Steel fabricators who weld frames and brackets in repeated batches cannot find enough welders, and their people tire of long seams in fume and spatter. They need a six-axis arc welding robot arm on a floor pedestal, with its torch, wire feeder and wire spool, to work beside a positioner.

The arm must reach into open frames. If control is lost at full speed, its large joints must stop within their own structure. A damaged torch neck must be exchangeable without teaching the welds again. The customer's cabinet supplies the drives. Welding lines arrive on a wall 1.1 m behind the waist axis.

The maker is a machinery builder with machining, sheet metal, welding, painting and assembly. It buys from foundries, forges, moulders, gear cutters, heat treaters, and drive and electronics suppliers.

| Item | Target or limit |
|---|---|
| Volume | 500 a year |
| Payload, torch included | 6 kg, centred 100 mm ahead of the tool face and 100 mm off its axis |
| Reach, waist axis to wrist centre | at least 1,250 mm |
| Waist swing | at least ±150° |
| Joint speed | large joints 170°/s, wrist 350°/s |
| Repeatability | ±0.1 mm |
| Bare forearm width, last 300 mm to wrist centre | at most 150 mm |
| Height of arm's mounting face | 1.05 to 1.35 m |
| Pedestal foot | within 750 mm square |
| Total mass | at most 500 kg |
| Drive supply | 200 V, 1 kW mean |
| Welding | 200 A at 60 % duty, 1.0 mm wire |
| Torch supplies | argon at 0.1 bar, water at 3 bar |
| Wire spool | ISO 544 B 300, 160 N full |
| Tool face | ISO 9409-1-40-4-M6 |
| Arm's foot | four M16 on a 260 mm square |

## Design

**What the reach does to the shoulder**

I start with the stretched arm, because it loads everything behind it. The shoulder axis sits 150 mm ahead of the waist axis and 450 mm above the arm's foot. The lower arm is 614 mm long. The wrist centre lies 640 mm along the forearm and 155 mm above the elbow axis. Stretched out, that gives 150 + 614 + √(640² + 155²) = 1,422 mm.

The shoulder then has to hold about 422 N m with payload and welding gear, an estimate still to be tested. That leaves no room for stray weight, and it settles three choices.

- **Spool.** On the elbow, a full one would add 160 N × 0.614 m = 98 N m. I put it on a post on the turning head, where it loads only the waist.
- **Material.** The castings beyond the shoulder are of A356 aluminium. Iron with the same walls would weigh 2.7 times as much. The base and turning head stay in cast iron.
- **Elbow motor.** Put in the head and linked by rods, it would relieve the shoulder of 5.2 kg × 9.81 × 0.614 = 31 N m. But rods cannot follow the 243° of elbow travel I want for working over and under a frame. The motor stays on the elbow axis.

The feeder goes above and behind the elbow. On the pedestal it would have to push 1.0 mm wire through a liner along the whole arm.

**Six drives**

Play matters most at the large joints. A planetary gear with 3 arc minutes of it would let the wrist move 1,422 × 0.00087 = 1.2 mm. I use two-stage cycloidal reducers of ratio 121 there, and strain-wave units for roll, bend and twist. The reducers' own bearings carry the joints, helped at the bend by a ball bearing in the second cheek.

| Axis | Motor gives, N m | Reducer or drive rating | Load |
|---|---|---|---|
| Waist | 2.4 × 121 × 0.8 = 232 | 230, peak 690 | acceleration only |
| Shoulder | 5.7 × 121 × 0.8 = 552 | 412, peak 1,029 | about 422 |
| Elbow | 2.4 × 121 × 0.8 = 232 | 167, peak 412 | under 130, estimated |
| Roll | (0.64 × 1.6 − 0.55) × 50 × 0.8 = 19 | 17.9 | 14 |
| Bend | 0.32 × 80 × 0.7 = 17.9 | 17.9 | 14 |
| Twist | 0.32 × 50 × 0.7 = 11 | 11 | 5.9 |

The roll and bend loads come from the payload: 59 N × √(0.195² + 0.1²) m = 12.9 N m. Both axes also lift about 1 N m of the wrist itself.

The shoulder's 422 N m is more than its reducer may hold continuously. So before release for 6 kg, the controller in the customer's cabinet must be set to work out the shoulder's load from the arm's pose and to hold none above 412 N m. With the straight arm raised, the 1,250 mm asked for takes about 422 × 1,100 / 1,272 = 365 N m; at the height of the work the feeder leans forward and adds to that, so those poses must still be checked with weighed parts.

The reducers' output carriers hold by bolt friction. At the elbow, six M10 at 35 kN give 6 × 35 × 0.15 × 0.043 = 1.35 kN m, over three times the drive's peak. Steel rings 5 mm thick spread that preload over the aluminium hubs.

A motor set directly on the bend axis would stand 72 mm beyond the forearm's cheek. Instead, both wrist motors lie across the forearm, further back, and toothed belts under the side covers drive the wrist. This keeps the forearm 130 mm wide. Twist passes through the bend axis by a bevel pair, so bending also turns it, and the controller must correct for that.

**Stopping a runaway**

I estimate 50 kg m² about the waist at full stretch. At 220°/s that is ½ × 50 × 3.84² = 370 J. A stiff stop would pass a high force into the iron head. I let a 16 × 20 mm finger of S355 plate bend instead, at an estimated 12 to 26 kN. A drive that still pushes with 690 N m adds 120 J per 10° of swing, and the finger must be worked out again for that. It sits on two dowels and two M10, so a fitter can renew it. Polyurethane buffers are to catch the shoulder and elbow. At the shoulder the payload alone brings ½ × 6 × (1.27 × 3.49)² = 59 J, against 43 J for the whole elbow, so its buffers and lugs have yet to be sized. An elbow buffer may see 15 kN, so the cable hood, which carries one of them, has an 11 mm flange and two 6 mm dowels. But the blow's line runs by the upper one, which could see 14.4 kN, or 510 MPa. I can't count on that from unhardened ISO 2338 pins; they must become hardened or thicker.

**A column that stands still**

The drive's peak and the arm's weight put about 1.1 kN m on the top of the pedestal. A 200 mm square tube with 8 mm walls would tilt by 0.155 mrad, which is 0.22 mm at full reach. A tapered box of 8 mm S235, 436 mm square at its top, has eleven times the stiffness and moves 0.02 mm.

The welded column does not fit our mills. So its top plate is a loose piece, machined to 22 mm, that sits on a cured bed of steel-filled epoxy and takes eight M12 into a welded frame. A round and a diamond dowel locate the arm. The foot plate stands on levelling screws and anchor studs.

**Wire, water and current past moving joints**

The harness rolls in a loop round the waist inside the base. It then follows a channel in the lower arm to plugs in the elbow housing. From there the wrist's own harness passes through the hollow roll reducer. Ties, glands or grommets grip both along the way.

The welding lines hang from wall rings in a free loop and pass through a hoop. The loop pays out the 1.4 m that the farthest weld draws.

The duty equals 200 × √0.6 = 155 A without a break. The 70 mm² cable carries 2.2 A/mm². The 20 × 1.5 mm copper neck has 87 mm² and carries 1.8 A/mm². Two small tubes take water to a jacketed groove behind the nozzle and back, and a third guides gas and liner. An insulating disc keeps welding potential off the tool flange. The neck plugs in under a union nut, and pins fix its angle and each joint back to the flange.

**Making and building it**

At 500 a year, dies for the large castings are hard to justify. I cast them in sand, mostly with 2° of draft and 3 mm of stock on milled faces. Plates and flat covers are laser cut, the feeder's sheet is also bent, and round pieces are turned. Motors, reducers, bearings, belts, crash sensor, wire drive, connectors and hoses are bought.

The pedestal is welded and anchored first, and its top plate is bedded and screwed down. The waist drive goes into the head, and the base closes on the harness loop. Lower arm, elbow and forearm follow, then the harness, covers and welding gear. For service, the 160 mm waist motor leaves through a 176 mm well under a screwed lid.

**Check against the brief**

| Target | Verdict |
|---|---|
| 500 a year | processes chosen for it |
| 6 kg payload | wrist and elbow: met; shoulder: missed by about 2 % as a continuous hold at full stretch, at 41 % of peak |
| Reach | met, 1,422 mm; 1,250 mm with the full payload at the height of the work to be checked |
| Waist swing | met, ±170° |
| Speed | met by ratio, 200°/s and 410°/s at the slowest joints; under load to be tested |
| Repeatability | to be tested |
| Forearm width | met, 130 mm |
| Mounting height | met, 1,200 mm |
| Foot | met, 660 mm square |
| Mass | met, 385 kg estimated; a piece-by-piece sum may add some 20 kg |
| Drive supply | 200 V met; 1 kW mean to be tested, since the motors' ratings add up to 2.6 kW |
| Welding duty, gas and water | sized; heating and flow to be tested |
| Spool, tool face, arm's foot | met: B 300 hub, its post at about 20 MPa under 160 N; four M6 on 40 mm; four M16 on 260 mm |
| Lines from the wall | met by hoop, rings and loop, with about 2.4 m of slack for 1.4 m |
| Runaway stops | open: finger, shoulder buffers and hood dowels to be sized, then tested |
| Neck exchange without teaching | pinned; to be tested |

Some weak spots stay open. Torch and crash sensor use nearly half the payload. With the torch handle on the inside of the bend, only 98 of the wrist's 135° remain; the buyer must say if his frames allow that. The feeder bracket's tail is clear only while the shoulder stays between −60° and 120°, and beyond that the controller must limit the elbow. The nozzle insulator runs hot. PTFE would be at its limit at 260 °C, so I have it turned from polyimide, which bears about 300 °C in long use; the heating test must still show, before release, that its threads stay below that.

design.py (build123d, millimetres) builds the pieces and their assembly, and ends with product, the parts list, where each made piece names the folder of its shop programs. Its other words: bodies: what moves as one, the first standing still; joins: how the copies of a body hold; joints: a tree, each at 0 in the pose drawn; couples: gears, screws, belts and cables; cables: drawn only; order: each copy with the way it comes from, and how far; show: about six seconds of the product at work; stands: false if it is held, hung or bolted down; mounted: what a wall, door or bench holds; yearly: how many are made in a year; spec: the ratings, loads, sizes and flows of such a product; drives: what moves each axis; tools: tool points with their payload; harnesses: wires and cables with their ends, holds and runs, cut to length; tolerances: datums, sizes and fits that matter, by piece. Part 1 of 5:

FILE: design.py
"""Six-axis arc welding robot, 6 kg payload, with torch, wire feeder and spool, on a welded pedestal.

Each link has its own frame: x forward, y toward the motors' side, z up, with the lower arm upright and the forearm level.
"""
import math
from bisect import bisect
from dataclasses import dataclass
from functools import cache
from itertools import accumulate
from types import SimpleNamespace as Sizes

from build123d import *


X, Y, Z = Vector(1, 0, 0), Vector(0, 1, 0), Vector(0, 0, 1)
CENTRE = ((0, 0),)


def polar(r, angle):
    return r * math.cos(math.radians(angle)), r * math.sin(math.radians(angle))


def ring(d, count, first=0):
    return [polar(d / 2, first + 360 * k / count) for k in range(count)]


def grid(a, b):
    return [(i * a / 2, j * b / 2) for i, j in ((-1, -1), (1, -1), (1, 1), (-1, 1))]


def face(origin, normal, along=None):
    """A working plane that looks along normal; upright ones have their second axis upward."""
    normal = Vector(normal).normalized()
    return Plane(origin, x_dir=along or (X if abs(normal.Z) > 0.999 else Z.cross(normal)), z_dir=normal)


# ---------------------------------------------------------------- axes and pose
SHOULDER_X, SHOULDER_Z, ARM, ELBOW_RISE, FOREARM, WRIST = 150, 450, 614, 155, 640, 95
POSE = dict(waist=10, shoulder=-54, elbow=-4, roll=0, bend=50, twist=0)
RANGE = dict(waist=(-170, 170), shoulder=(-90, 155), elbow=(-83, 160), roll=(-180, 180), bend=(-135, 135), twist=(-360, 360))
# The elbow's range is counted from square to the lower arm; the controller limits it further, to -175 to 250 against the horizon.
# It also keeps the torch off the forearm and the pedestal: with its handle on the inside of the bend, the torch leaves 98 of the 135 degrees.
# The tail of the feeder's bracket is clear while the shoulder stays within -60 to 120; beyond that an interference zone ties the elbow to the shoulder.
STOCK, DRAFT, LEAD_IN, EDGE_BREAK, PLAY = 3, 2, 0.5, 0.5, 0.04
BRUSHED_EDGE = 0.3  # on bent pieces that are too large for the tumbler
# A diamond dowel has a round r6 shank, which is pressed into an H7 hole, and a head that bears on two lands only
DIAMONDS = {"Diamond dowel 4x12": Sizes(d=4, long=12, shank=5, tight=0.02, land=0.8, fit="f7", play=0.016),
            "Diamond dowel 12x35": Sizes(d=12, long=35, shank=20, tight=0.03, land=2.5, fit="g6", play=0.015)}
SEAL_GROOVE, SEAL_WIDE, SEAL_CORD = 1.6, 2.8, 2
PITCH = {3: 0.5, 4: 0.7, 5: 0.8, 6: 1, 8: 1.25, 10: 1.5, 12: 1.75, 15: 1, 16: 2, 20: 1.5, 22: 1.5, 25: 1.5, 33: 2}
CLEAR = {3: 3.4, 4: 4.5, 5: 5.5, 6: 6.6, 8: 9, 10: 11, 12: 13.5, 16: 18}
CAP_HEAD = {3: (5.5, 2.5), 4: (7, 3), 5: (8.5, 4), 6: (10, 5), 8: (13, 6), 10: (16, 8), 12: (18, 10), 16: (24, 14)}

# ---------------------------------------------------------------- pedestal
HEIGHT, FOOT, TOP, PLATE, FLOOR_GAP = 1200, 660, 470, 20, 25
COLUMN_LONG, COLUMN_WIDE, COLUMN_TOP, COLUMN_WALL = 560, 490, 436, 8
TOP_THICK = 22
# The welded column fits no mill: the top plate is machined loose, and screwed to a frame on a cured bed of steel-filled epoxy
TOP_FRAME = Sizes(thick=15, opening=320, screws=grid(360, 360) + ring(360, 4), sunk=13)
COLUMN_Z = FLOOR_GAP + PLATE
COLUMN_H = HEIGHT - TOP_THICK - TOP_FRAME.thick - COLUMN_Z
JACKS, ANCHORS, BASE_BOLTS, BASE_PINS = grid(560, 590), grid(440, 590), grid(260, 260), [(132, -100), (132, 100)]
CABLE_ARM = Sizes(z=1035, end=522, tube=30, wall=2)
CLAMP_BAR = Sizes(long=260, high=30, thick=10, screws=[(-100, 0), (100, 0)])
MAIN_CABLE_D, CLEAT = 25, 36

# ---------------------------------------------------------------- main drives
# Cycloidal reducers of the 40 and 20 frames; z runs from the carrier's face toward the motor
# They are ordered to these sizes: the carriers' bolt patterns and the first stages are the robot maker's own
BIG = Sizes(od=190, spigot=160, carrier=135, case=(10, 66), flange=(24, 48), bolt=8, bolt_long=40, bolts=ring(175, 16, 11.25), module=1,
            out_bolt=12, out_bolts=[polar(54, a + b) for a in (0, 180) for b in (-27, 0, 27)], motor=93, throw=1.3, pin=6, pillar=22)
SMALL = Sizes(od=145, spigot=124, carrier=108, case=(10, 56), flange=(20, 40), bolt=6, bolt_long=35, bolts=ring(135, 16, 11.25), module=0.8,
              out_bolt=10, out_bolts=[polar(43, a + b) for a in (0, 180) for b in (-28, 0, 28)], motor=113, throw=1, pin=4, pillar=17)
PINION_TEETH, CRANK_TEETH, RING_PINS, BACKLASH = 18, 54, 40, 0.08
MAIN_RATIO = 1 + RING_PINS * CRANK_TEETH // PINION_TEETH
PINION = Sizes(tip=1, face=12, neck=16, hub=30, hub_long=34, gap=8)
MOTOR = Sizes(od=160, core=130, spigot=110, flange=12, fins=42, bolts=ring(145, 4, 45), shaft=19, shaft_long=35, key=6, brake=22, encoder=25, socket=72, signal=52)
LONG_MOTOR, SHORT_MOTOR = 132, 118
WAIST_Z, CARRIER_Y, PILOT, HUB_GRIP = 100, -73, 4, 22
CLAMP_RING = 5  # steel under the carrier bolts' heads, which spreads their preload on the aluminium hubs

# ---------------------------------------------------------------- base
BASE, BASE_FLANGE, BASE_TOP, BASE_FLOOR = 300, 18, 163, 12
BOX = Sizes(back=-222, wide=220, high=122, rim=14)
PANEL = Sizes(wide=210, high=116, thick=4, z=61, screws=grid(200, 104) + [(0, -52), (0, 52)], sockets=(-48, 48), air=[(-81, -33), (81, -33)])
SOCKET_SCREWS = grid(32, 83)  # heavy-duty housing, size 10 B
BOARD = Sizes(wide=42, high=84, thick=1.6, holes=grid(32, 74), standoff=10, holder=[(-8, 11.6), (-8, -5.4)])
# Each protective conductor has its own ring and screw on the earth bar, which stands on two bare, spot-faced bosses
EARTH_BAR = Sizes(x=-108, z=17, long=114, wide=12, thick=4, feet=[(0, -50), (0, 50)], studs=[(0, 11 * (k - 3.5)) for k in range(8)])
PANEL_EARTH, RING_THICK, TOOTHED_THICK = [(-81, 30)], 0.8, 0.6
# The waist's stop is a steel finger that bends in an overrun and is then renewed: 370 J bend it 40 degrees, at 12 to 26 kN on the head's lug
WAIST_STOP = Sizes(z=140, thick=20, front=-186, wide=132, root=-204, tip=-149, finger=16, notch=26, screws=[(-203, -53), (-203, 53)], pins=[(-204, -34), (-204, 34)], sunk=11,
                   r=163, buffer=20, buffer_high=4, stud=6)
WAIST_LUG = Sizes(inner=152, outer=178, low=138, root=32, fillet=5)
WAIST_SEAL = Sizes(bore=271, od=279, deep=4, lip=284)  # closes the gap between base and head
# Acetal on the floor and slide tape on the wall, where the harness loop rolls
LINER = Sizes(inner=86, outer=130, thick=2, start=-100, end=128, screws=[polar(91, a) for a in (-90, -20, 50, 120)])

# ---------------------------------------------------------------- turning head
HEAD_Z, HEAD_RING = 165, 106
HEAD_FLOOR, HEAD_WALL = 185, 9
HEAD_SKIRT = Sizes(d=297, top=192, blend=12)  # the round foot, under which the waist seal's lip runs
# z, x from and to, y from and to, fullness, parting
HEAD_ROWS = [(HEAD_Z - STOCK, -150, 150, -150, 150, 2, 0), (192, -150, 150, -150, 150, 2, 0), (230, -165, 166, -150, 150, 2.2, 0),
             (265, -172, 182, -146, 148, 2.3, 0), (300, -160, 197, -125, 136, 2.5, 0), (335, -115, 214, -80, 112, 3, 0),
             (368, -20, 231, -45, 88, 4, 0), (400, 30, 246, -31, 74, (5, 7), 0), (440, 44, 256, -31, 70, (6, 8), 0),
             (SHOULDER_Z + HEAD_RING, 44, 256, -31, 70, (6, 8), 0)]
ADAPTER = Sizes(od=222, spigot=166, bolts=ring(206, 12, 15))
# Grease goes in under the waist reducer, through the base, and comes out above it, through the head
GREASE = Sizes(tube=70, inlet_z=94, inlet_angle=240, vent_z=175, vent_angle=300)
MARK_BOSS = Sizes(angle=65, y=146, wide=32, z=(167, 194))  # carries the waist's home mark
MOTOR_LIFT = 68  # to be changed, the waist motor rises so far under the neck, then goes back and up through the well
# Harness duct on the far side
DUCT_Y, CABLE_Y = -166, -135
DUCT = [(-78, 182, 10), (50, 182, 10), (96, 281, 10), (20, 338, 10), (-78, 256, 10)]
DUCT_MOUTH = [(-60, 200, 8), (38, 200, 8), (70, 270, 8), (18, 311, 8), (-60, 247, 8)]
DUCT_LID = [(-73, 187, 8), (47, 187, 8), (85, 274, 8), (18, 327, 8), (-73, 253, 8)]
DUCT_SCREWS = [(-66, 194), (42, 194), (76, 272), (18, 318), (-66, 250)]
POST_Y, POST_SCREWS = 158, [(56, 241), (56, 273)]
LOOP_R = 123  # radius of the harness loop round the waist

# ---------------------------------------------------------------- lower arm
ARM_PARTING = -88
# along, half width, far face, near face
ARM_ROWS = [(s, -w, w, far, near, (8, 4), ARM_PARTING) for s, w, far, near in (
    (-81, 81, -108, -66), (12, 80, -110, -66), (60, 73, -126, -66), (110, 63, -148, -65), (170, 57, -160, -60), (300, 54, -160, -60),
    (430, 53, -160, -60), (500, 55, -144, -63), (555, 61, -120, -66), (ARM - 12, 65, -108, -66), (ARM + 66, 66, -106, -66))]
# Cable channel in the far side
ARM_BACK, CHANNEL_FLOOR, CHANNEL_WIDE, CHANNEL_WALL, POCKET_FLOOR = -157, -132, 34, 7, ARM_PARTING
ARM_WALL, ARM_LIP, HOME_PAD = 8, 14, 82
ARM_HOLLOW, CORE_WINDOW = (100, 506), 26
ARM_DRAINS = [(-16, 128), (10, 234), (0, 300), (10, 366), (-16, 478)]
ARM_BOSS = Sizes(at=(-22, 534), long=38, wide=15, y=-62, screws=[(-11, 0), (11, 0)])
CHANNEL = [(56, 20, 8), (44, 120, 80), (CHANNEL_WIDE / 2 + 2, 176, 30), (CHANNEL_WIDE / 2 + 2, 432, 30), (38, 490, 80), (45, ARM - 8, 8)]
ARM_POCKETS = [[(-50, 108), (46, 108), (-44, 206)], [(50, 116), (42, 310), (-42, 216)], [(-44, 226), (39, 319), (-42, 363)],
               [(42, 327), (42, 424), (-39, 371)], [(-42, 379), (42, 434), (43, 505), (-43, 505)]]
ARM_LID = Sizes(start=192, end=416, wide=64, screws=[(x, s) for s in (200, 304, 408) for x in (-25, 25)])
ARM_TIES = (204, 414)
COVER_SHEET = 2

# ---------------------------------------------------------------- elbow housing
# x, z from and to, y from and to, fullness, parting
ELBOW_ROWS = [(-100, 54, 198, -44, 58, (6, 4), 0), (-40, 34, 214, -44, 60, (6, 4), 0), (20, 20, 240, -44, 60, (6, 4), 0),
              (70, 34, 256, -44, 60, (6, 4), 0), (116, 62, 250, -44, 58, (6, 4), 0)]
ELBOW_WALL, ELBOW_DRUM, ELBOW_FLOOR, BARREL, BARREL_X, BULKHEAD_X = 7, 84, 75, 80, 150, 104
ELBOW_HAUNCH = 5  # in the corner of the motor's room, over the reducer's recess
# Window for the roll motor on the far side, with its cover
WINDOW_Y = -48
WINDOW_RIM = [(-82, 80, 14), (106, 80, 10), (106, 234, 14), (40, 234, 30), (-82, 178, 20)]
WINDOW = [(-68, 92, 10), (92, 92, 10), (92, 220, 10), (43, 220, 20), (-68, 169, 10)]
WINDOW_LID = [(-80, 81, 12), (104, 81, 8), (104, 232, 12), (40, 232, 28), (-80, 177, 18)]
# The hood closes the window's front, and a flat lid, tucked under the hood's edge, its rear
# An overrun of the elbow at full speed, 43 J and the drive's 412 N m, puts up to 15 kN on a buffer: two dowels take it from the hood's thick flange and rear wall
HOOD = Sizes(x=(28, 92), z=(122, 214), y=-166, plate=5, flange=11, spot=12, spot_deep=1.5, wall=4.5, rear=10, edge=8, lap=6, pins=[(99, 130), (99, 182)])
HOOD_PLATE = [(HOOD.edge, 81, 2), *WINDOW_LID[1:4], (HOOD.edge, 217, 2)]
HOOD_SCREWS = [(40, 86.5), (72, 86.5), (99, 108), (99, 160), (97, 224), (56, 225), (22, 217)]
WINDOW_SCREWS = [(-72, 89), (-2, 87), (-2, 206), (-73, 170)]
LEAD_GROMMET, ELBOW_TIE = (46, 152), (-25, 14)
FEEDER_AT, FEEDER_TILT = (-201, 150), 25
FEEDER_BOLTS = [(x, y) for x in (175, 275) for y in (8, 32)]

# ---------------------------------------------------------------- roll, bend and twist drives
SERVO = Sizes(side=60, brake=20, encoder=14, spigot=50, shaft=8, shaft_long=16, bolts=ring(70, 4, 45), sockets=(-12, 12))
STATORS = {"Wrist motor": 38, "Roll motor": 54}  # 100 and 200 W in one frame
BELT_PITCH, BELT_WIDE, PITCH_LINE, GROOVE = 5, 9, 0.57, Sizes(root=1.6, deep=2.2, flare=6, tip=0.5)  # HTD 5M, ISO 13050
PULLEY_TEETH, ROLL_TEETH, PULLEY_RIM, RIM_FLARE, BELT_PLAY, SHAFT_FLAT = 20, 32, 1, 0.35, 0.5, 0.5
PULLEY_WIDE = BELT_WIDE + 2 * (BELT_PLAY + PULLEY_RIM)
ROLL = Sizes(x=118, od=110, spigot=85, flange=22, long=36, bolts=ring(102, 12, 15), out_bolts=ring(74, 12), shaft=36, bore=29, ratio=50, motor_x=86, centres=46.5)
ROLL_HUB = Sizes(start=BARREL_X + 1, end=165, od=156, spigot=96, bolts=ring(140, 8, 22.5))
BEND = Sizes(y=20, od=79, body=63, output=40, seat=42, flange=5, bolts=ring(71, 8, 22.5), out_bolts=[p for k, p in enumerate(ring(27, 10)) if k % 5], pins=ring(27, 2), ratio=80, motor_x=385)
TWIST = Sizes(x=54, od=70, spigot=50, pilot=2.5, case=24, long=27, output=40, bolts=ring(62, 8, 22.5), out_bolts=ring(15.5, 4), pins=[polar(16, a) for a in (85, 275)], ratio=50, motor_x=490)
TRUNNION = Sizes(spigot=36, od=54, flange=5, bolts=ring(45, 4, 45), shoulder=33, end=48)
BEARINGS = {"698": (8, 19, 6), "628": (8, 24, 8), "6805": (25, 37, 7)}
CROSS_SHAFT, TWIST_SHAFT = Sizes(start=8, collar=(28, 40), end=61), Sizes(start=8, collar=(30, 44), end=64)
WAVE_SPRING = Sizes(od=23.8, bore=19.2, thick=0.3, waves=3, free=3.2, fitted=1.8, drawn_in=0.2)
GENERATOR = Sizes(nose=11, start=52, cam=(58.5, 68.5), gap=0.5, access=8, cap=4)
SHAFT_FIT, HOUSING_FIT = 0.005, 0.02  # k5 and H7: only a bearing's inner ring is pressed, so that it keeps its clearance
MITRE = Sizes(teeth=20, module=1, face=4.5, hub=14, front=7.4, back=21, screw=17, shim=1, washer=1.5)
MOTOR_PLATE = Sizes(long=64, high=83, thick=3, screws=grid(40, 74), slot=3, washer=0.8)

# ---------------------------------------------------------------- forearm and wrist
NECK = Sizes(flange=177, od=ROLL_HUB.od + 2, seat=128, root=61, fillet=12, waist=43, waist_x=310)  # outside the seat's diameter the flange is milled for its bolts' heads
FORK = Sizes(rear=360, r=49, side=45, room=33, wide=130, gap=40, boss=30, root=533, gusset=62)
COVER_WALL, COVER_SEAT, COVER_HIGH, COVER_R = 3.5, 8, FORK.wide / 2 - FORK.side + 2, FORK.r - 1.5
RAIL_SCREWS = [(437, z) for z in (-39, 39)]
COVER_SCREWS = [(321, 0), *RAIL_SCREWS, *((548, z) for _, z in RAIL_SCREWS)]
PULLEY_Y = FORK.side + SERVO.shaft_long - PULLEY_WIDE
BRIDGE_X = 302
NOSE = Sizes(od=75, start=46, step=70, end=89, screw_seat=81.5, gap=0.5)
FORK_RELIEF = Sizes(x=47.5, y=26, stock=2)  # the wrist's flange is milled behind and all round, 2.5 and more clear of the cast fork
# Tool flange to ISO 9409-1-40-4-M6
FLANGE = Sizes(od=50, long=16, recess=25, recess_deep=6, screw=5, bolts=ring(40, 4, 45), pin=[(-20, 0)], pin_d=6)

# ---------------------------------------------------------------- welding gear
SENSOR = Sizes(disc=77, start=110, foot=121, end=166, od=100, bolts=ring(63, 4), screws=[(y, z) for y in (-12, 12) for z in (-16, 6)],
               pin=[(20, 0)], pins=[(0, -22), (0, 20)])
TORCH_AT, TORCH_TILT = (243, 146), 13
TORCH = Sizes(seat=50, collar=-26, boss=40, boss_end=-38, cable=-70, handle=170, neck=20, neck_wall=1.5, jacket=22, socket=40, straight=50, bend=22, radius=100, tail=48)
# The neck plugs into the cable's end block under a union nut, and a pin clocks it
NECK_PLUG = Sizes(d=24, start=14, seat=36, flange=30, shoulder=45, end=58, thread=33, pin=[(8, 0)], seal=28.5, gap=0.5)
GAS_WAY, GUIDE_TUBE, NECK_VENT = 5.2, 6, Sizes(d=2, z=62)
WATER = Sizes(tube=3.5, bore=2.7, ways=[(0, -5.8), (0, 5.8)], start=22, root=7.8, groove=(6.5, 13.5))
# The end block's two water nipples seal in sockets of the plug, each with an O-ring; a third, on the spigot, keeps the gas in
NIPPLE = Sizes(d=7, bore=3, at=[(0, -7.4), (0, 7.4)], end=19, seal=17, cord=1, groove=0.75, wide=1.4)
CLAMP = Sizes(od=64, long=40, lug=54, lug_wide=20, slit=3, screws=[(43, -10), (43, 10)], pins=[(49, -16), (49, 16)], key=[(-28.5, 0)])
BRACKET_WIDE = 40
BRACKET = [(SENSOR.end, -28), (184, -28, 6), (246, 70, 40), (254, 107, 3), (216, 116, 3), (209, 88, 30), (SENSOR.end, 28)]
FEEDER = Sizes(long=345, far=-40, near=130, high=200, sheet=2, lid=1.5, round=22, wire_y=40, wire_z=80, roll_x=240, roll=30)
FEEDER_SCREWS = [(x, y) for x in (30, 318) for y in (10, 66)]
DRIVE_SCREWS = [(x, 60) for x in (200, 290)]
# The lid swings up on two friction hinges on the far side, and a cam latch on top holds it shut
LID_HINGE = Sizes(x=(70, 275), z=166, long=40, leaf=22, thick=3, knuckle=8, screw=14, screws=(-12, 12), opens=90)
LATCH = Sizes(x=FEEDER.long - 22, y=90, thread=16, cam=18, thick=2.5, square=5, reach=23, turns=90)
LID_LIP, CLINCH_HOLE = 2, 5.4
CORNER = Sizes(side=20, high=12, z=146)  # blocks that tie the end walls to the far wall
INLET_GUIDE = Sizes(d=4, start=-30, end=FEEDER.roll_x - 40)  # leads the wire from the conduit fitting to the rolls
STEM = Sizes(d=14, start=FEEDER.roll_x + 27, end=FEEDER.long + 30)  # guides the wire from the rolls and steadies the torch socket
FEEDER_BRACKET = Sizes(thick=8, y=(-4, 80), front=335, knee=-110, rise=95, ledge=55, angle=60, radius=12)
SUPPLY_CLAMP = Sizes(x=-24, y=47, long=59, wide=30, high=42, cover=3, bore=26.5, screws=[(0, -20), (0, 20)])  # DIN 3015-1, group 4
# Bulkhead fittings: y, z and thread
REAR_PORTS = dict(wire=(FEEDER.wire_y, FEEDER.wire_z, 12), gas=(92, 40, 12), current=(88, 105, 20), control=(92, 162, 20), cold=(62, 30, 12), warm=(34, 30, 12))
FRONT_PORTS = dict(torch=(FEEDER.wire_y, FEEDER.wire_z, 25), flow=(72, 32, 12), back=(30, 32, 12))
SPOOL = Sizes(x=5, z=442, od=300, core=180, coil=208, wide=100, hub=50, y=178)
POST = Sizes(thick=12, wide=30, mast=152, knee=570, radius=26, tab=76, eye=57)
BUFFER = Sizes(d=28, high=15)
TIE_MOUNT_H = 7
# The supply package hangs in two rings on the wall behind the robot; its slack is a free loop, which pays out through a hoop
WALL_X, PACKAGE_D = 1100, 40
HOOP = Sizes(y=50, z=1275, radius=195, leg=260, tube=26.9, wall=2.6)
HOOP_FLANGE = Sizes(d=80, thick=6, screws=[(0, -28), (0, 28)])
WALL_RING = Sizes(bore=100, wire=10, out=75, z=2275, y=(500, -305))


# ================================================================ lofted bodies
def cross_section(x, y0, y1, z0, z1, n, mid, slope, side):
    """The outline across X at x: y0 to y1 wide at height mid, z0 to z1 high. n: 2 an ellipse, 3 full, 6 nearly square; (above, below) if they differ. Both halves lean in from mid by slope, the draft."""
    y, half, edges = (y0 + y1) / 2, (y1 - y0) / 2, []
    for high, power in zip((z1 - mid, z0 - mid), n if isinstance(n, tuple) else (n, n)):
        if abs(high) < 1e-6:
            edges.append(Edge.make_line((x, y1, mid), (x, y0, mid)))
            continue
        lean = min(slope * abs(high), 0.6 * half)
        turns = [k * math.pi / 400 for k in range(401)]
        rise = [abs(math.sin(t)) ** (2 / power) if 0 < k < 400 else 0 for k, t in enumerate(turns)]
        fine = [Vector(x, y + (half - lean * r) * math.copysign(abs(math.cos(t)) ** (2 / power), math.cos(t)), mid + high * r) for t, r in zip(turns, rise)]
        run = [0, *accumulate((b - a).length for a, b in zip(fine, fine[1:]))]
        spots = [(bisect(run, s := run[-1] * k / 12) - 1, s) for k in range(1, 12)]
        points = [fine[0], *(fine[i] + (fine[i + 1] - fine[i]) * ((s - run[i]) / (run[i + 1] - run[i])) for i, s in spots), fine[-1]]
        ways = [Vector(0, -lean, way * high).normalized() * (run[-1] / 12) for way in (1, -1)]
        edges.append(Edge.make_spline(points, ways, parameters=list(range(13)), scale=False))
    return Wire([edges[side < 0], Edge.make_line((x, y0, mid), (x, y1, mid))] if side else edges)


def rounded(s, depth, how):
    """Rows that close the end s over depth: a "dome", a barrel about "y" or "z" (which narrows at its tip, for draft), or "flat" with an edge of that radius."""
    x, y0, y1, z0, z1, n, mid = s
    y, out = (y0 + y1) / 2, []
    for f in (0.12, 0.2, 0.3, 0.4, 0.5, 0.6, 0.7, 0.8, 0.87, 0.93, 0.97, 0.99, 1):
        fy, fz = {"dome": (f, f), "y": (1, f), "z": (f, 1 - (1 - f) ** 4 * 1.3), "flat": (1, 1)}[how]
        edge = abs(depth) * (1 - f) * (how == "flat")
        out.append((x + depth * (1 - math.sqrt(1 - f * f)), y + (y0 - y) * fy + edge, y + (y1 - y) * fy - edge, mid + (z0 - mid) * fz + edge, mid + (z1 - mid) * fz - edge, n, mid))
    return out


def even(rows):
    """Rows at even steps, on curves that pass through the given ones and never overshoot them: a loft through uneven sections bulges."""
    flat = [(*r[:5], *(r[5] if isinstance(r[5], tuple) else (r[5], r[5])), r[6]) for r in rows]
    steps = [math.hypot(b[0] - a[0], max(abs(v - u) for u, v in zip(a[1:5], b[1:5]))) for a, b in zip(flat, flat[1:])]
    rates = [[(v - u) / h for u, v in zip(a, b)] for a, b, h in zip(flat, flat[1:], steps)]
    slopes = [rates[0], *([2 * p * q / (p + q) if p * q > 0 else 0 for p, q in zip(a, b)] for a, b in zip(rates, rates[1:])), rates[-1]]
    out, count = [], min(max(round(sum(steps) / 15), 20), 40)
    for i in range(count):
        s, k = i * sum(steps) / (count - 1), 0
        while k < len(steps) - 1 and s > steps[k]:
            s, k = s - steps[k], k + 1
        t, h = s / steps[k], steps[k]
        r = [(1 + 2 * t) * (1 - t) ** 2 * a + t * (1 - t) ** 2 * h * p + t * t * (3 - 2 * t) * b + t * t * (t - 1) * h * q for a, b, p, q in zip(flat[k], flat[k + 1], slopes[k], slopes[k + 1])]
        out.append((*r[:5], (r[5], r[6]), r[7]))
    return out


def laid(rows, wall, start, end, past):
    rows = [(*r[:5], r[5] if len(r) > 5 else 2.5, r[6] if len(r) > 6 else (r[3] + r[4]) / 2) for r in rows]
    if wall:
        slope = lambda k, i: (rows[min(k + 1, len(rows) - 1)][i] - rows[max(k - 1, 0)][i]) / (rows[min(k + 1, len(rows) - 1)][0] - rows[max(k - 1, 0)][0])
        rows = [(r[0], *(r[i] + wall * math.hypot(1, slope(k, i)) * (1 if i % 2 else -1) for i in range(1, 5)), *r[5:]) for k, r in enumerate(rows)]
    for way, how in ((1, start), (-1, end)):
        first, rest = (rows[0], rows[1:]) if way > 0 else (rows[-1], rows[-2::-1])
        first = (first[0] + way * (wall if how else -past * bool(wall)), *first[1:])
        rows = ((rounded(first, way * max(how[0] - wall, 1), how[1]) if how else [first]) + rest)[::way]
    return even(rows)


def body(rows, wall=0.0, start=None, end=None, side=0, past=1.0, draft=1.5, at=Plane.XY):
    """A smooth solid along X through rows (x, y0, y1, z0, z1, n, mid); n and mid may be left off; mid = z0 (a flat bottom) is for solid bodies with square or dome ends only.
    start, end: (depth, "dome", "y", "z" or "flat") closes that end inside the first or last x, round or with an edge radius, and the next row lies further in than depth; None cuts it square and leaves it open.
    With wall: the room inside, which runs past an open end. side: 1 or -1 gives only what lies above or below mid; a room then reaches 1 past it, so that a half shell is the one less the other. at: where X, Y and Z lie."""
    rows = [(*r[:6], r[6] - side * bool(wall)) for r in laid(rows, wall, start, end, past)]
    near = [(rows[max(k - 1, 0)], rows[min(k + 1, len(rows) - 1)]) for k in range(len(rows))]
    steep = [min(math.hypot(1, max(abs(b[1] - a[1]), abs(b[2] - a[2])) / (b[0] - a[0])), 4) for a, b in near]
    return Solid.make_loft([at * cross_section(*r, math.tan(math.radians(draft)) * s, side) for r, s in zip(rows, steep)])


# ================================================================ sketches and features
def outline(corners, on=Plane.XY):
    """A sketch through corners (u, v) or (u, v, radius)."""
    points, runs = [Vector(c[0], c[1]) for c in corners], []
    if sum(a.cross(b).Z for a, b in zip(points, points[1:] + points[:1])) < 0:
        points, corners = points[::-1], corners[::-1]
    for k, (p, corner) in enumerate(zip(points, corners)):
        if len(corner) < 3 or not corner[2]:
            runs.append([p])
            continue
        a, b = (points[k - 1] - p).normalized(), (points[(k + 1) % len(points)] - p).normalized()
        half, r = math.acos(a.dot(b)) / 2, corner[2]
        runs.append([p + a * (r / math.tan(half)), p + (a + b).normalized() * (r / math.sin(half) - r), p + b * (r / math.tan(half))])
    edges = []
    for run, following in zip(runs, runs[1:] + runs[:1]):
        if len(run) == 3:
            edges.append(Edge.make_three_point_arc(*run))
        if (following[0] - run[-1]).length > 1e-6:
            edges.append(Edge.make_line(run[-1], following[0]))
    return on * Face(Wire(edges))


def oblong(u0, u1, v0, v1, r=0, on=Plane.XY):
    return outline([(u0, v0, r), (u1, v0, r), (u1, v1, r), (u0, v1, r)], on)


def discs(d, at=CENTRE, on=Plane.XY):
    return [Face(Wire.make_circle(d / 2, on.shift_origin(on.from_local_coords(p)))) for p in at]


def level(z):
    return Plane.XY.offset(z)


def side(y):
    """The plane at y, drawn in (x, z); it looks toward -y."""
    return Plane.XZ.offset(-y)


def radial(r, angle, z):
    """The plane that looks away from the z axis at that radius and angle."""
    return face((*polar(r, angle), z), (*polar(1, angle), 0))


def near(corners, y):
    """A sketch through corners (x, z) at y that looks toward +y."""
    return outline([(-c[0], *c[1:]) for c in corners], face((0, y, 0), Y))


def spun(profile, on=Plane.XY):
    """A profile (radius, height) revolved about the plane's normal."""
    return on * Solid.revolve(outline(profile, Plane.XZ), 360, Axis.Z)


def sleeve(bore, od, z0, z1, on=Plane.XY):
    return spun([(bore / 2, z0), (od / 2, z0), (od / 2, z1), (bore / 2, z1)], on)


def hexagon(across, on=Plane.XY):
    return outline(ring(across / math.cos(math.pi / 6), 6), on)


def drafted(sketch, height, angle=DRAFT):
    return Solid.extrude_taper(sketch, sketch.normal_at() * height, angle)


def pad(corners, y0, y1):
    """A boss with the side outline (x, z), drafted both ways from the parting at y = 0."""
    return drafted(outline(corners, side(0)), -y0).fuse(drafted(near(corners, 0), y1))


def gear(module, teeth, on=Plane.XY, first=0):
    """Involute spur teeth of 20 degrees."""
    r, alpha = module * teeth / 2, math.radians(20)
    base, root, tip = r * math.cos(alpha), r - 1.25 * module, r + module
    involute = lambda a: math.tan(a) - a
    half = lambda q: math.degrees((math.pi * module / 2 - BACKLASH) / (2 * r) + involute(alpha) - involute(math.acos(min(base / q, 1))))
    start, edges = max(base, root), []
    for k in range(teeth):
        mid = first + 360 * k / teeth
        for way in (-1, 1):
            edges.append(Edge.make_three_point_arc(*(polar(q, mid + way * half(q)) for q in (start, (start + tip) / 2, tip))))
            if start > root:
                edges.append(Edge.make_line(polar(root, mid + way * half(start)), polar(start, mid + way * half(start))))
        edges.append(Edge.make_three_point_arc(*(polar(tip, mid + way * half(tip)) for way in (-1, 0, 1))))
        edges.append(Edge.make_three_point_arc(*(polar(root, mid + a) for a in (half(start), 180 / teeth, 360 / teeth - half(start)))))
    return on * Face(Wire(edges))


def k_factor(radius, thick):
    return 0.38 if radius <= thick else 0.43 if radius <= 3 * thick else 0.5


def allowance(angle, radius, thick):
    return math.radians(angle) * (radius + k_factor(radius, thick) * thick)


def folded(flat, thick, bends, edge):
    """A blank bent along each line (from, to, angle, inside radius), upward for a positive angle; what lies left of the line moves. edge: the chamfer round its outline."""
    part = Solid.extrude(flat, Z * thick)
    if edge:
        part = part.chamfer(edge, None, [e for skin in part.faces().filter_by(Axis.Z) for e in skin.outer_wire().edges()])
    for a, b, angle, radius in bends:
        along = (Vector(b) - Vector(a)).normalized()
        out, width = Z.cross(along), allowance(abs(angle), radius, thick)
        start = Plane(Vector(a) - out * (width / 2), x_dir=-along, z_dir=out)
        hinge = Axis(start.origin + Z * (thick + radius), along) if angle > 0 else Axis(start.origin - Z * radius, -along)
        across = oblong(-math.dist(a, b), 0, 0, thick, on=start)
        corner = Solid.revolve(across.chamfer_2d(edge, edge, across.vertices()) if edge else across, abs(angle), hinge)
        flap = part.split(start.offset(width), Keep.TOP).translate(out * -width).rotate(hinge, abs(angle))
        part = part.split(start, Keep.BOTTOM).fuse(corner, flap, tol=1e-5).solid()
    return part


def blank(sketch, *holes):
    return sketch.cut(*holes).face() if holes else sketch


@dataclass
class Cut:
    """A machined feature on a plane that looks out of the metal.

    kind: face, pocket (both of a size), bore, counterbore (with a broken mouth), seat (a bore that fits, with a lead-in), drill, ream or tap.
    over: metal above the plane; cored: diameter that is open before; through: the hole leaves the metal at depth; point: the drill's angle.
    """
    kind: str
    name: str
    on: Plane
    d: float = 0
    depth: float = 0
    at: tuple = CENTRE
    over: float = 0
    cored: float = 0
    through: bool = False
    size: tuple = ()
    point: float = 140

    @property
    def drill_depth(self):
        return self.depth + {"tap": 3 * PITCH.get(self.d, 0), "ream": 1.5}.get(self.kind, 0) * (not self.through)

    def solids(self):
        r, top = self.d / 2, self.over + 0.5
        if self.size:
            return [Solid.extrude(oblong(*self.size, r, self.on.offset(-self.depth)), self.on.z_dir * (self.depth + top))]
        profile = [(0, top), (r, top), (r, -self.depth), (0, -self.depth)]
        if self.kind in ("seat", "counterbore"):
            profile[1:2] = [(r + LEAD_IN, top), (r + LEAD_IN, 0), (r, -LEAD_IN)]
        elif self.kind != "bore" and not self.through:
            core = r - {"tap": PITCH.get(self.d, 0) / 2, "ream": 0.1, "drill": 0}[self.kind]
            profile[3:] = [(core, -self.depth), (core, -self.drill_depth)] * (core < r) + [(0, -self.drill_depth - core / math.tan(math.radians(self.point / 2)))]
        hole = spun(profile)
        return [place * hole for place in self.places()]

    def places(self, lift=0, frame=Location()):
        return [frame * self.on.location * Pos(u, v, lift) for u, v in self.at]


def cuts(*features):
    return {f.name: f for f in features}


def home_mark(at, out, name="home mark"):
    """A drill spot; those on the two sides of a joint face each other when it stands at zero."""
    return Cut("drill", name, face(at, out), 3, 1, over=1, point=118)


def machine(features):
    for feature in features.values():
        add(feature.solids(), mode=Mode.SUBTRACT, clean=False)


def remove(*solids):
    add(list(solids), mode=Mode.SUBTRACT)


def pierce(d, at, z0, z1):
    extrude(discs(d, at, level(z0)), z1 - z0, mode=Mode.SUBTRACT)


def turned(profile, features=None):
    """A lathe piece: its outside and its bore, each from the low end to the high one."""
    with BuildPart() as piece:
        bore = profile.bore or [(0, profile.outside[0][1]), (0, profile.outside[-1][1])]
        revolve(outline(profile.outside + bore[::-1], Plane.XZ), Axis.Z)
        machine(features or {})
    return piece.part


def plate(flat, thick, features=None, bends=(), edge=0):
    with BuildPart() as piece:
        add(folded(flat, thick, bends, edge))
        machine(features or {})
    return piece.part


# ================================================================ base
BASE_BACK = face((BOX.back, 0, PANEL.z), -X)
BASE_TIE_ANGLE, GREASE_INLET = 140, radial(75.5, GREASE.inlet_angle, GREASE.inlet_z)
EARTH_SEAT = face((EARTH_BAR.x, 0, EARTH_BAR.z), Z)
BASE_CUTS = cuts(
    Cut("face", "mounting face", face((0, 0, 0), -Z), over=STOCK + 1.5, size=(BOX.back - 8, BASE / 2 + 3, -BASE / 2 - 3, BASE / 2 + 3)),
    Cut("bore", "seat of the carrier bolts", face((0, 0, WAIST_Z - HUB_GRIP), -Z), 129, over=STOCK, cored=96),
    Cut("drill", "base bolts", face((0, 0, 0), -Z), CLEAR[16], BASE_FLANGE + 2, BASE_BOLTS, through=True),
    Cut("ream", "locating holes", face((0, 0, 0), -Z), 12, BASE_FLANGE + 2, BASE_PINS, through=True),
    Cut("ream", "large locating holes", face((0, 0, 0), -Z), 16, BASE_FLANGE + 2, [(100, -132), (100, 132)], through=True),
    Cut("bore", "rim", level(BASE_TOP), 294, over=STOCK, cored=270),
    Cut("bore", "seal seat", level(BASE_TOP), WAIST_SEAL.od, WAIST_SEAL.deep, cored=270),
    Cut("pocket", "stop pad", level(WAIST_STOP.z), 20, over=STOCK, size=(BOX.back - 6, WAIST_STOP.front + 8, -78, 78)),
    Cut("tap", "stop screws", level(WAIST_STOP.z), 10, 19, WAIST_STOP.screws),
    Cut("ream", "stop pins", level(WAIST_STOP.z), 12, 18, WAIST_STOP.pins),
    Cut("drill", "earth seats", EARTH_SEAT, 20, 0, EARTH_BAR.feet, over=STOCK, point=180),
    Cut("bore", "column top", level(WAIST_Z + PILOT), 164, over=STOCK),
    Cut("seat", "carrier pilot", level(WAIST_Z + PILOT), BIG.carrier, PILOT),
    Cut("bore", "room for the pinion screw", level(WAIST_Z), PINION.hub + 4, 10),
    Cut("bore", "washer seats", level(BASE_FLANGE), 32, 0, BASE_BOLTS, over=2),
    Cut("face", "panel face", BASE_BACK, over=STOCK + 1, size=(-116, 116, -66, 66)),
    Cut("tap", "panel screws", BASE_BACK, 4, 9, PANEL.screws))
BASE_JIG = cuts(
    Cut("drill", "carrier bolts", face((0, 0, WAIST_Z - HUB_GRIP), -Z), CLEAR[BIG.out_bolt], HUB_GRIP + 8, BIG.out_bolts, over=STOCK, through=True),
    Cut("drill", "tooling holes", face((0, 0, WAIST_Z - HUB_GRIP), -Z), 7, HUB_GRIP + 8, ring(56, 2), through=True),
    Cut("tap", "earth bar", EARTH_SEAT.offset(STOCK), 5, 9 + STOCK, EARTH_BAR.feet),
    Cut("tap", "liner screws", level(BASE_FLOOR), 4, 7, LINER.screws),
    Cut("drill", "hole for the grease tube", radial(147, GREASE.inlet_angle, GREASE.inlet_z), 13, 13, through=True),
    Cut("drill", "grease way", GREASE_INLET, 5, 59, through=True),
    Cut("tap", "grease inlet", GREASE_INLET, 6, 10),
    home_mark((*polar(143.5, MARK_BOSS.angle), BASE_TOP - 5), polar(1, MARK_BOSS.angle)),
    Cut("tap", "tie mount", face((*polar(LOOP_R - 8, BASE_TIE_ANGLE), BASE_FLOOR + 8), Z, (*polar(1, BASE_TIE_ANGLE), 0)), 4, 9))


@cache
def base_skin():
    with BuildPart() as skin:
        top = BASE_FLANGE + 2
        add(spun([(0, -STOCK), (220, -STOCK), (220, top), (147.8, top, 8), (145.5, 134), (144, 137), (143.4, BASE_TOP + STOCK, 2), (0, BASE_TOP + STOCK)]))
        remove(sleeve(0, 460, -STOCK, top + 12).cut(drafted(oblong(-BASE / 2, BASE / 2, -BASE / 2, BASE / 2, 12, level(-STOCK)), top + 20)))
        box = drafted(oblong(BOX.back - STOCK - 1, -60, -BOX.wide / 2, BOX.wide / 2, 4, level(-STOCK)), BOX.high + STOCK, 1.2)
        add(box.fillet(3, box.edges().group_by(Axis.Z)[-1]))
        # Pad for the waist's stop
        foot, half = BOX.high - 4, WAIST_STOP.wide / 2 + 1
        add(drafted(oblong(BOX.back + 2.5, WAIST_STOP.front + 3, -half, half, 4, level(foot)), WAIST_STOP.z + STOCK - foot))
    return skin.part


@cache
def base_rooms():
    """The ring for the harness loop with the connector box, and the hollow of the column"""
    with BuildPart() as loop:
        column = WAIST_Z + PILOT + STOCK
        add(spun([(0, column), (75, column, 3), (78, BASE_FLOOR, 6), (137, BASE_FLOOR, 6), (135.5, BASE_TOP + STOCK + 1), (0, BASE_TOP + STOCK + 1)]))
        half, high = BOX.wide / 2 - BOX.rim - 2, BOX.high / 2 - BOX.rim
        extrude(oblong(-half, half, -high, high, 8, BASE_BACK.offset(STOCK + 2)), -135)
        for boss, d in ((BASE_JIG["tie mount"], 28), (BASE_JIG["earth bar"], 16)):
            extrude(discs(d, boss.at, boss.on), -10, mode=Mode.SUBTRACT)
    deck = WAIST_Z - HUB_GRIP - STOCK
    return loop.part, spun([(0, -STOCK - 1), (69, -STOCK - 1), (66.5, deck, 2), (42, deck), (38, deck + 7, 3), (0, deck + 7)])


def make_base():
    with BuildPart() as base:
        add(base_skin())
        remove(*base_rooms())
        machine(BASE_CUTS | BASE_JIG)
    return base.part


STOP_TOP = level(WAIST_STOP.thick)
STOP_CUTS = cuts(Cut("bore", "head seats", STOP_TOP, 18, WAIST_STOP.sunk, WAIST_STOP.screws),
                 Cut("drill", "screws", STOP_TOP, CLEAR[10], WAIST_STOP.thick, WAIST_STOP.screws, through=True),
                 Cut("ream", "pins", STOP_TOP, 12, WAIST_STOP.thick, WAIST_STOP.pins, through=True))
STOP_FLANKS = [face((-WAIST_STOP.r, s * WAIST_STOP.finger / 2, WAIST_STOP.thick / 2), Y * s) for s in (1, -1)]
STOP_JIG = cuts(Cut("tap", "buffers", STOP_FLANKS[0], 6, WAIST_STOP.finger, through=True))


def waist_stop_flat():
    s = WAIST_STOP
    half = [(s.tip, s.finger / 2, 2), (s.root, s.finger / 2, 5), (s.root, s.notch - 7, 5), (s.front, s.notch, 3), (s.front, s.wide / 2, 3), (BOX.back, s.wide / 2, 3)]
    return outline(half + [(x, -y, r) for x, y, r in half[::-1]])


def make_waist_stop():
    return plate(waist_stop_flat(), WAIST_STOP.thick, STOP_CUTS | STOP_JIG)


def make_waist_seal():
    """Its lip is drawn 0.2 into the head's underside, on which it presses."""
    bore, od, lip, low = WAIST_SEAL.bore / 2, WAIST_SEAL.od / 2 + 0.05, WAIST_SEAL.lip / 2, BASE_TOP - WAIST_SEAL.deep
    return round_part((bore, low), (od, low), (od, BASE_TOP), (lip + 0.5, HEAD_Z - 0.4), (lip, HEAD_Z + 0.2), (od - 1.5, BASE_TOP), (bore, BASE_TOP))


EARTH_BAR_JIG = cuts(Cut("drill", "feet", level(EARTH_BAR.thick), CLEAR[5], EARTH_BAR.thick, EARTH_BAR.feet, through=True),
                     Cut("tap", "studs", level(EARTH_BAR.thick), 5, EARTH_BAR.thick, EARTH_BAR.studs, through=True))


def make_earth_bar():
    return plate(centred(EARTH_BAR.wide, EARTH_BAR.long), EARTH_BAR.thick, EARTH_BAR_JIG)


def loop_liner_flat():
    inner, outer = ([polar(r, a) for a in (LINER.start, 0, LINER.end)] for r in (LINER.inner, LINER.outer))
    edge = Wire([Edge.make_three_point_arc(*outer), Edge.make_line(outer[2], inner[2]), Edge.make_three_point_arc(*inner[::-1]), Edge.make_line(inner[0], outer[0])])
    return blank(Face(edge), *discs(CLEAR[4], LINER.screws))


def make_loop_liner():
    return plate(loop_liner_flat(), LINER.thick)


def make_slide_tape():
    with BuildPart() as tape:
        revolve(outline([(136.4, 20), (136.9, 20), (135.57, 158), (135.07, 158)], Plane.XZ.rotated((0, 0, LINER.start))), Axis.Z, LINER.end - LINER.start)
    return tape.part


# ================================================================ turning head
UPRIGHT = Plane((0, 0, 0), x_dir=Z, z_dir=Y)
SHOULDER_KIT = face((SHOULDER_X, CARRIER_Y, SHOULDER_Z), Y)
HEAD_UNDER, HEAD_TOP = face((0, 0, HEAD_Z), -Z), face((SHOULDER_X, 0, SHOULDER_Z + HEAD_RING + 12), Z)
HEAD_TIE_ANGLE, HEAD_SLOT_ANGLE, WELL_X, WELL_D = 188, 232, -48, 176
# The well's lid slopes to the rear, so that spatter and drips run off
WELL_LID = Sizes(d=210, z=347, slope=12, screws=ring(196, 5, 36), grommet=[(-20, 0)])
WELL_SEAT = Plane(Pos(WELL_X, 0, WELL_LID.z) * Rot(0, -WELL_LID.slope, 0))
MARK_X = MARK_BOSS.y / math.tan(math.radians(MARK_BOSS.angle))
# The lower arm's frame one degree past its forward limit
ARM_DOWN = Pos(SHOULDER_X, 0, SHOULDER_Z) * Rot(0, RANGE["shoulder"][1] + 1, 0)


def turned_by(frame, corners):
    """Side-view corners given in another frame."""
    return [((p := (frame * Pos(c[0], 0, c[1])).position).X, p.Z, *c[2:]) for c in corners]


def flank_thread(name, edge, normal, height, d=8, depth=11, **more):
    """A thread square to a lug's drafted flank, at a height along -y above a point of the lug's outline."""
    slope = math.tan(math.radians(DRAFT))
    return Cut("tap", name, face(edge.position - (Y + normal * slope) * height, normal - Y * slope), d, depth, **more)

def joint_seats(kit, size, over):
    """The faces, pilots and bolt circles for a reducer's case on one side of a wall and its motor on the other."""
    case, motor = face(kit.offset(size.flange[1]).origin, -Y), kit.offset(size.motor)
    return [Cut("bore", "reducer face", case, size.od + 6, over=over, cored=size.spigot - 24),
            Cut("seat", "reducer pilot", case, size.spigot, size.case[1] - size.flange[1] + 2, cored=MOTOR.spigot - 24),
            Cut("seat", "motor pilot", face(kit.offset(size.case[1] + 2).origin, -Y), MOTOR.spigot, size.motor - size.case[1] + 2, cored=MOTOR.spigot - 24),
            Cut("tap", "case bolts", case, size.bolt, size.bolt_long - size.flange[1] + size.flange[0] + 3, size.bolts),
            Cut("bore", "motor face", motor, MOTOR.od + 10, over=over if size is SMALL else STOCK, cored=MOTOR.spigot - 24),
            Cut("seat", "mouth of the motor pilot", motor, MOTOR.spigot + 0.4, 1, cored=MOTOR.spigot),
            Cut("tap", "motor bolts", motor, 8, 15, MOTOR.bolts)]


def joint_hollow(kit, size):
    """What the pattern leaves open of those seats."""
    parting, floor, motor, r = -CARRIER_Y, size.case[1] - 1, size.motor + STOCK - 0.5, MOTOR.spigot / 2 - 5
    return spun([(0, 0), (size.spigot / 2 - 2, 0), (size.spigot / 2 - 4.5, floor, 2), (r + 0.6, floor, 2), (r, parting), (r + 2, motor), (MOTOR.od / 2 + 2, motor, 2), (MOTOR.od / 2 + 3, motor + 24), (0, motor + 24)], kit)


HEAD_CUTS = cuts(
    Cut("face", "underside", HEAD_UNDER, over=STOCK + 1, size=(-156, 76, -154, 154)),
    Cut("pocket", "underside behind the lug", HEAD_UNDER, 20, over=STOCK + 1, size=(66, 151, -142, 142)),
    Cut("seat", "adapter pilot", HEAD_UNDER, ADAPTER.spigot, HEAD_FLOOR - HEAD_Z + 1, cored=ADAPTER.spigot - 10),
    Cut("tap", "adapter bolts", HEAD_UNDER, 8, HEAD_FLOOR - HEAD_Z, ADAPTER.bolts, through=True),
    Cut("pocket", "harness slot", face((*polar(LOOP_R, HEAD_SLOT_ANGLE), HEAD_Z), -Z, (*polar(1, HEAD_SLOT_ANGLE), 0)), 20, HEAD_FLOOR - HEAD_Z + 1, size=(-13, 13, -43, 43)),
    Cut("tap", "tie mount", face((*polar(LOOP_R, HEAD_TIE_ANGLE), HEAD_Z), -Z, (*polar(1, HEAD_TIE_ANGLE), 0)), 4, 9),
    Cut("face", "duct face", side(DUCT_Y), over=STOCK, size=(-84, 98, 176, 340)),
    Cut("tap", "duct screws", side(DUCT_Y), 4, 9, DUCT_SCREWS),
    *joint_seats(SHOULDER_KIT, BIG, 30),
    Cut("face", "spool pad", face((0, POST_Y, 0), Y), over=STOCK, size=(-90, 70, 212, 298)),
    Cut("tap", "post screws", face((0, POST_Y, 0), Y), 8, 15, [(-x, z) for x, z in POST_SCREWS]),
    Cut("bore", "lid seat", WELL_SEAT, WELL_LID.d + 2, over=STOCK + 1, cored=WELL_D),
    Cut("pocket", "top of the lifting boss", side(22), 20, over=44, size=(SHOULDER_X - 32, SHOULDER_X + 32, HEAD_TOP.origin.Z, HEAD_TOP.origin.Z + 24)))
HEAD_JIG = cuts(
    flank_thread("gland", Pos(60, -40, 308), Vector(0.6, 0, 0.8), 102, 25, 23, through=True),
    flank_thread("forward buffer", ARM_DOWN * Pos(69, 0, 195), -Plane(ARM_DOWN).x_dir, 82),
    flank_thread("backward buffer", Pos(5, -48, 374), Z, 60),
    Cut("tap", "lid screws", WELL_SEAT, 4, 9.5, WELL_LID.screws),
    Cut("drill", "waist grease vent", radial(154, GREASE.vent_angle, GREASE.vent_z), 11, 154 - ADAPTER.spigot / 2 + 4, through=True),
    home_mark((MARK_X, MARK_BOSS.y, MARK_BOSS.z[0] + 6), Y, "waist mark"),
    home_mark((SHOULDER_X + HEAD_RING - 1, -16, SHOULDER_Z), X, "shoulder mark"),
    Cut("tap", "lifting eye", HEAD_TOP, 12, 23),  # seats an eyebolt DIN 580 M12, whose shank is 20.5 long
    Cut("tap", "grease vent", face((SHOULDER_X - HEAD_RING - 2, 3, SHOULDER_Z), -X), 6, 10),
    Cut("drill", "grease way", face((SHOULDER_X - HEAD_RING - 2, 3, SHOULDER_Z), -X), 5, 59, through=True))


def waist_lug():
    """Each flank lies flat on a buffer of the stop's finger half a degree past the waist's limit."""
    s, flank = WAIST_LUG, -WAIST_STOP.finger / 2 - WAIST_STOP.buffer_high
    with BuildPart() as lug:
        add(pad([(s.inner, s.low, 3), (s.outer, s.low, 3), (s.outer, 194, 5), (140, 208, 3), (140, HEAD_Z + 4, 3), (s.inner, HEAD_Z + 4, 1)], -s.root, s.root))
        for way in (1, -1):
            corners = [(way * flank, s.low - 5), (way * 40, s.low - 5), (way * 40, HEAD_Z + 3), (way * flank, HEAD_Z + 1, s.fillet)]
            extrude(outline(corners, radial(130, way * (180 - RANGE["waist"][1] - 0.5), 0)), 60, mode=Mode.SUBTRACT)
    return lug.part


@cache
def head_skin():
    lug = waist_lug()
    with BuildPart() as skin:
        add(body(HEAD_ROWS, end=(HEAD_RING, "z"), draft=3, at=UPRIGHT))
        r, top, blend = HEAD_SKIRT.d / 2, HEAD_SKIRT.top, HEAD_SKIRT.blend
        add(spun([(0, HEAD_Z - STOCK), (r, HEAD_Z - STOCK), (r, top, 2 * blend), (r - blend, top + 2 * blend), (0, top + 2 * blend)]))
        # Collar for the well's lid
        add(spun([(0, -46), (WELL_LID.d / 2 + 1, -46), (WELL_LID.d / 2 - 0.5, STOCK + 2), (0, STOCK + 2)], WELL_SEAT))
        # Scoop for the lower arm at its forward limit, and the lugs of both buffers
        remove(drafted(near(turned_by(ARM_DOWN, [(-150, 30), (84, 30, 20), (84, 300), (-150, 300)]), -175), 121))
        add(drafted(outline(turned_by(ARM_DOWN, [(69, 172, 6), (110, 160, 6), (125, 222, 6), (69, 218, 6)]), side(0)), 102))
        add(drafted(outline([(-22, 300, 5), (32, 300, 5), (26, 374, 5), (-16, 374, 5)], side(-48)), 76))
        # Harness duct, pad for the spool post, ledge, boss for the home mark, waist stop lug on its root, and lifting boss
        add(drafted(outline(DUCT, side(-40)), -DUCT_Y + STOCK - 40))
        add(drafted(near([(-62, 218, 10), (82, 218, 10), (82, 292, 10), (-62, 292, 10)], 90), POST_Y + STOCK - 90))
        ledge = drafted(near([(92, 232, 8), (146, 232, 8), (146, 252, 8), (92, 252, 8)], 50), 82)
        add(ledge.fillet(4, ledge.edges().group_by(Axis.Y)[-1]))
        (low, high), left, right = MARK_BOSS.z, MARK_X - MARK_BOSS.wide + 12, MARK_X + 12
        boss = drafted(near([(left, low, 4), (right, low, 4), (right, high, 6), (left, high, 6)], 120), MARK_BOSS.y - 120)
        add(boss.fillet(2, boss.edges().group_by(Axis.Y)[-1]))
        add(lug)
        add(spun([(0, -24), (19, -24), (18, STOCK, 2), (0, STOCK)], HEAD_TOP))
        add(spun([(0, -10), (11, -10), (9, 0), (0, 0)], face((SHOULDER_X - HEAD_RING - 2, 0, SHOULDER_Z), -X)))
        # Guard round the shoulder motor
        guard = [(54, 546, 95), (246, 546, 95), (246, 420, 90), (176, 322, 50), (54, 322, 70)]
        remove(drafted(outline(guard, side(150)), 150 - (CARRIER_Y + BIG.motor + STOCK)), joint_hollow(SHOULDER_KIT, BIG))
    return skin.part


def motor_dome():
    top = WAIST_Z + BIG.motor + SHORT_MOTOR + MOTOR_LIFT + 3
    return spun([(0, 300), (MOTOR.core / 2 + 3, 300), (MOTOR.core / 2 + 3, top - 35, 10), (52, top - 22, 6), (49, top, 4), (0, top)])


def well_mouth():
    return spun([(0, STOCK), (WELL_LID.d / 2 + 3, STOCK, 2), (WELL_LID.d / 2 + 3, 76), (0, 96)], WELL_SEAT)


@cache
def head_room():
    with BuildPart() as room:
        add(body(HEAD_ROWS[:6], HEAD_WALL, at=UPRIGHT))
        extrude(oblong(-300, 300, -300, 300, on=level(HEAD_FLOOR)), 130, mode=Mode.INTERSECT)
        extrude(outline(turned_by(ARM_DOWN, [(-150, 30), (104, 30), (104, 300), (-150, 300)]), side(-44)), 130, mode=Mode.SUBTRACT)
        extrude(near([(38, 226, 8), (76, 226, 8), (76, 288, 8), (38, 288, 8)], 130), 30, mode=Mode.SUBTRACT)
        extrude(discs(ADAPTER.spigot - 2 * STOCK, on=level(HEAD_Z - STOCK - 1)), 40)
        extrude(discs(WELL_D, [(WELL_X, 0)], level(260)), 180)
        add([motor_dome(), well_mouth()])
        extrude(outline(DUCT_MOUTH, side(-70)), -DUCT_Y + STOCK + 1 - 70)
    return room.part


def make_turning_head():
    with BuildPart() as head:
        add(head_skin())
        remove(head_room())
        machine(HEAD_CUTS | HEAD_JIG)
    return head.part


# ================================================================ lower arm
def arm_hub(name, z, size):
    inner, outer = face((0, CARRIER_Y + PILOT, z), Y), face((0, CARRIER_Y - HUB_GRIP, z), -Y)
    return [Cut("bore", f"{name} hub face", inner, size.spigot + 6, over=STOCK + 3),
            Cut("seat", f"{name} pilot", inner, size.carrier, PILOT),
            Cut("bore", f"{name} pinion room", inner.offset(-PILOT), 26, 7),
            Cut("bore", f"{name} bolt seat", outer, size.carrier - 2, over=36),
            Cut("drill", f"{name} bolts", inner.offset(-PILOT), CLEAR[size.out_bolt], HUB_GRIP + STOCK, size.out_bolts, through=True),
            Cut("tap", f"{name} grease inlet", outer, 6, HUB_GRIP - 7, through=True)]


ARM_CUTS = cuts(
    *arm_hub("shoulder", 0, BIG), *arm_hub("elbow", ARM, SMALL),
    Cut("face", "cover face", side(ARM_BACK), over=STOCK + 1, size=(-48, 48, 100, 520)),
    Cut("tap", "cover screws", side(ARM_BACK), 4, 9, ARM_LID.screws),
    Cut("bore", "tie seats", side(CHANNEL_FLOOR), 28, 0, [(0, s) for s in ARM_TIES], over=2),
    Cut("tap", "tie mounts", side(CHANNEL_FLOOR), 4, 9, [(0, s) for s in ARM_TIES]),
    Cut("pocket", "home mark pad", side(ARM_PARTING + 12), 20, over=24, size=(HOME_PAD, HOME_PAD + 22, -31, 31)))
# Drains in the web, by which the casting is bolted to the machine's table
ARM_JIG = cuts(Cut("drill", "drains", side(POCKET_FLOOR - ARM_WALL), 7, ARM_WALL, ARM_DRAINS[::2], through=True),
               Cut("drill", "channel drains", side(CHANNEL_FLOOR - 2), 7, POCKET_FLOOR - CHANNEL_FLOOR + 2, ARM_DRAINS[1::2], through=True))
ON_ARM_BOSS = face((ARM_BOSS.at[0], ARM_BOSS.y, ARM_BOSS.at[1]), Y)
ARM_MARKS = cuts(home_mark((HOME_PAD, ARM_PARTING + 6, 0), X, "shoulder mark"), home_mark((-65, ARM_PARTING + 10, ARM), -X, "elbow mark"),
                 Cut("tap", "accessory threads", ON_ARM_BOSS, 5, 10, ARM_BOSS.screws))


def arm_channel(wall=0):
    """The cable channel, or the channel with the wall that parts it from the arm's hollow."""
    half = [(x + wall, s, r) for x, s, r in CHANNEL]
    channel = drafted(near(half + [(-x, s, r) for x, s, r in half[::-1]], -166), 166 + CHANNEL_FLOOR - 2 + wall)
    return channel.fillet(4, channel.edges().group_by(Axis.Y)[-1])


@cache
def arm_skin():
    with BuildPart() as skin:
        add(body(ARM_ROWS, start=(ARM_ROWS[0][2], "z"), end=(ARM_ROWS[-1][2], "z"), at=UPRIGHT))
        for corners in ARM_POCKETS:
            pocket = drafted(outline([(*c, 9) for c in corners], side(-56)), -56 - POCKET_FLOOR)
            remove(pocket.fillet(5, pocket.edges().group_by(Axis.Y)[0]))
        remove(arm_channel())
        add(drafted(oblong(-ARM_BOSS.long / 2, ARM_BOSS.long / 2, -ARM_BOSS.wide / 2, ARM_BOSS.wide / 2, 6, ON_ARM_BOSS.offset(-8)), 8))
        for s, size in ((0, BIG), (ARM, SMALL)):
            remove(spun([(0, 0), (size.carrier / 2 - 5, 0, 3), (size.carrier / 2 - 3.5, 40), (0, 40)], face((0, CARRIER_Y - HUB_GRIP - STOCK, s), -Y)))
        # Pad for the shoulder's home mark
        add(Pos(0, ARM_PARTING, 0) * pad([(72, -19, 3), (HOME_PAD + STOCK, -19, 2), (HOME_PAD + STOCK, 19, 2), (72, 19, 3)], -11, 11))
    return skin.part


@cache
def arm_room():
    """The hollow of the closed box between the web and the cable channel, with the three windows that carry its core"""
    web = side(POCKET_FLOOR - ARM_WALL)
    with BuildPart() as room:
        add(body(ARM_ROWS[2:-2], ARM_WALL, at=UPRIGHT))
        extrude(oblong(-70, 70, *ARM_HOLLOW, on=web), POCKET_FLOOR - ARM_WALL - ARM_BACK - ARM_LIP, mode=Mode.INTERSECT)
        remove(arm_channel(CHANNEL_WALL))
        extrude(discs(16, [(0, s) for s in ARM_TIES], side(CHANNEL_FLOOR)), -15, mode=Mode.SUBTRACT)
        extrude(discs(CORE_WINDOW, ARM_DRAINS[::2], web), POCKET_FLOOR - ARM_WALL - CHANNEL_FLOOR + 3)
    return room.part


def make_lower_arm():
    with BuildPart() as arm:
        add(arm_skin())
        remove(arm_room())
        machine(ARM_CUTS | ARM_JIG | ARM_MARKS)
    return arm.part


def clamp_ring_flat(size):
    circle = 2 * math.hypot(*size.out_bolts[0])
    return blank(*discs(size.carrier - 3), *discs(circle - 3 * size.out_bolt), *discs(CLEAR[size.out_bolt], size.out_bolts))


def make_shoulder_clamp_ring():
    return plate(clamp_ring_flat(BIG), CLAMP_RING)


def make_elbow_clamp_ring():
    return plate(clamp_ring_flat(SMALL), CLAMP_RING)


# ================================================================ elbow housing
LENGTHWISE = Plane((0, 0, 0), x_dir=X, z_dir=-Y)
ELBOW_KIT = face((0, CARRIER_Y, 0), Y)
ROLL_AXIS = face((0, 0, ELBOW_RISE), X)
ON_FEEDER = Pos(FEEDER_AT[0], 0, FEEDER_AT[1]) * Rot(0, -FEEDER_TILT, 0)
FEEDER_PAD = Plane(ON_FEEDER).offset(-FEEDER_BRACKET.thick)
ROLL_PAD_Y, ROLL_PAD_SCREWS = 40, [(-8, 111), (16, 148), (74, 148)]
# Along the lower arm, one degree past each of the elbow's limits
ARM_FOLDED, ARM_OPEN = Rot(0, RANGE["elbow"][0] - 1 + 90, 0), Rot(0, RANGE["elbow"][1] + 1 + 90, 0)
FOLDED_STOP = Sizes(along=106, flank=69.5, wide=44, high=90, rib=[(132, 112, 5), (109, 112, 5), (109, 79, 4), (93, 79, 5)])  # a rib props its lug on the barrel
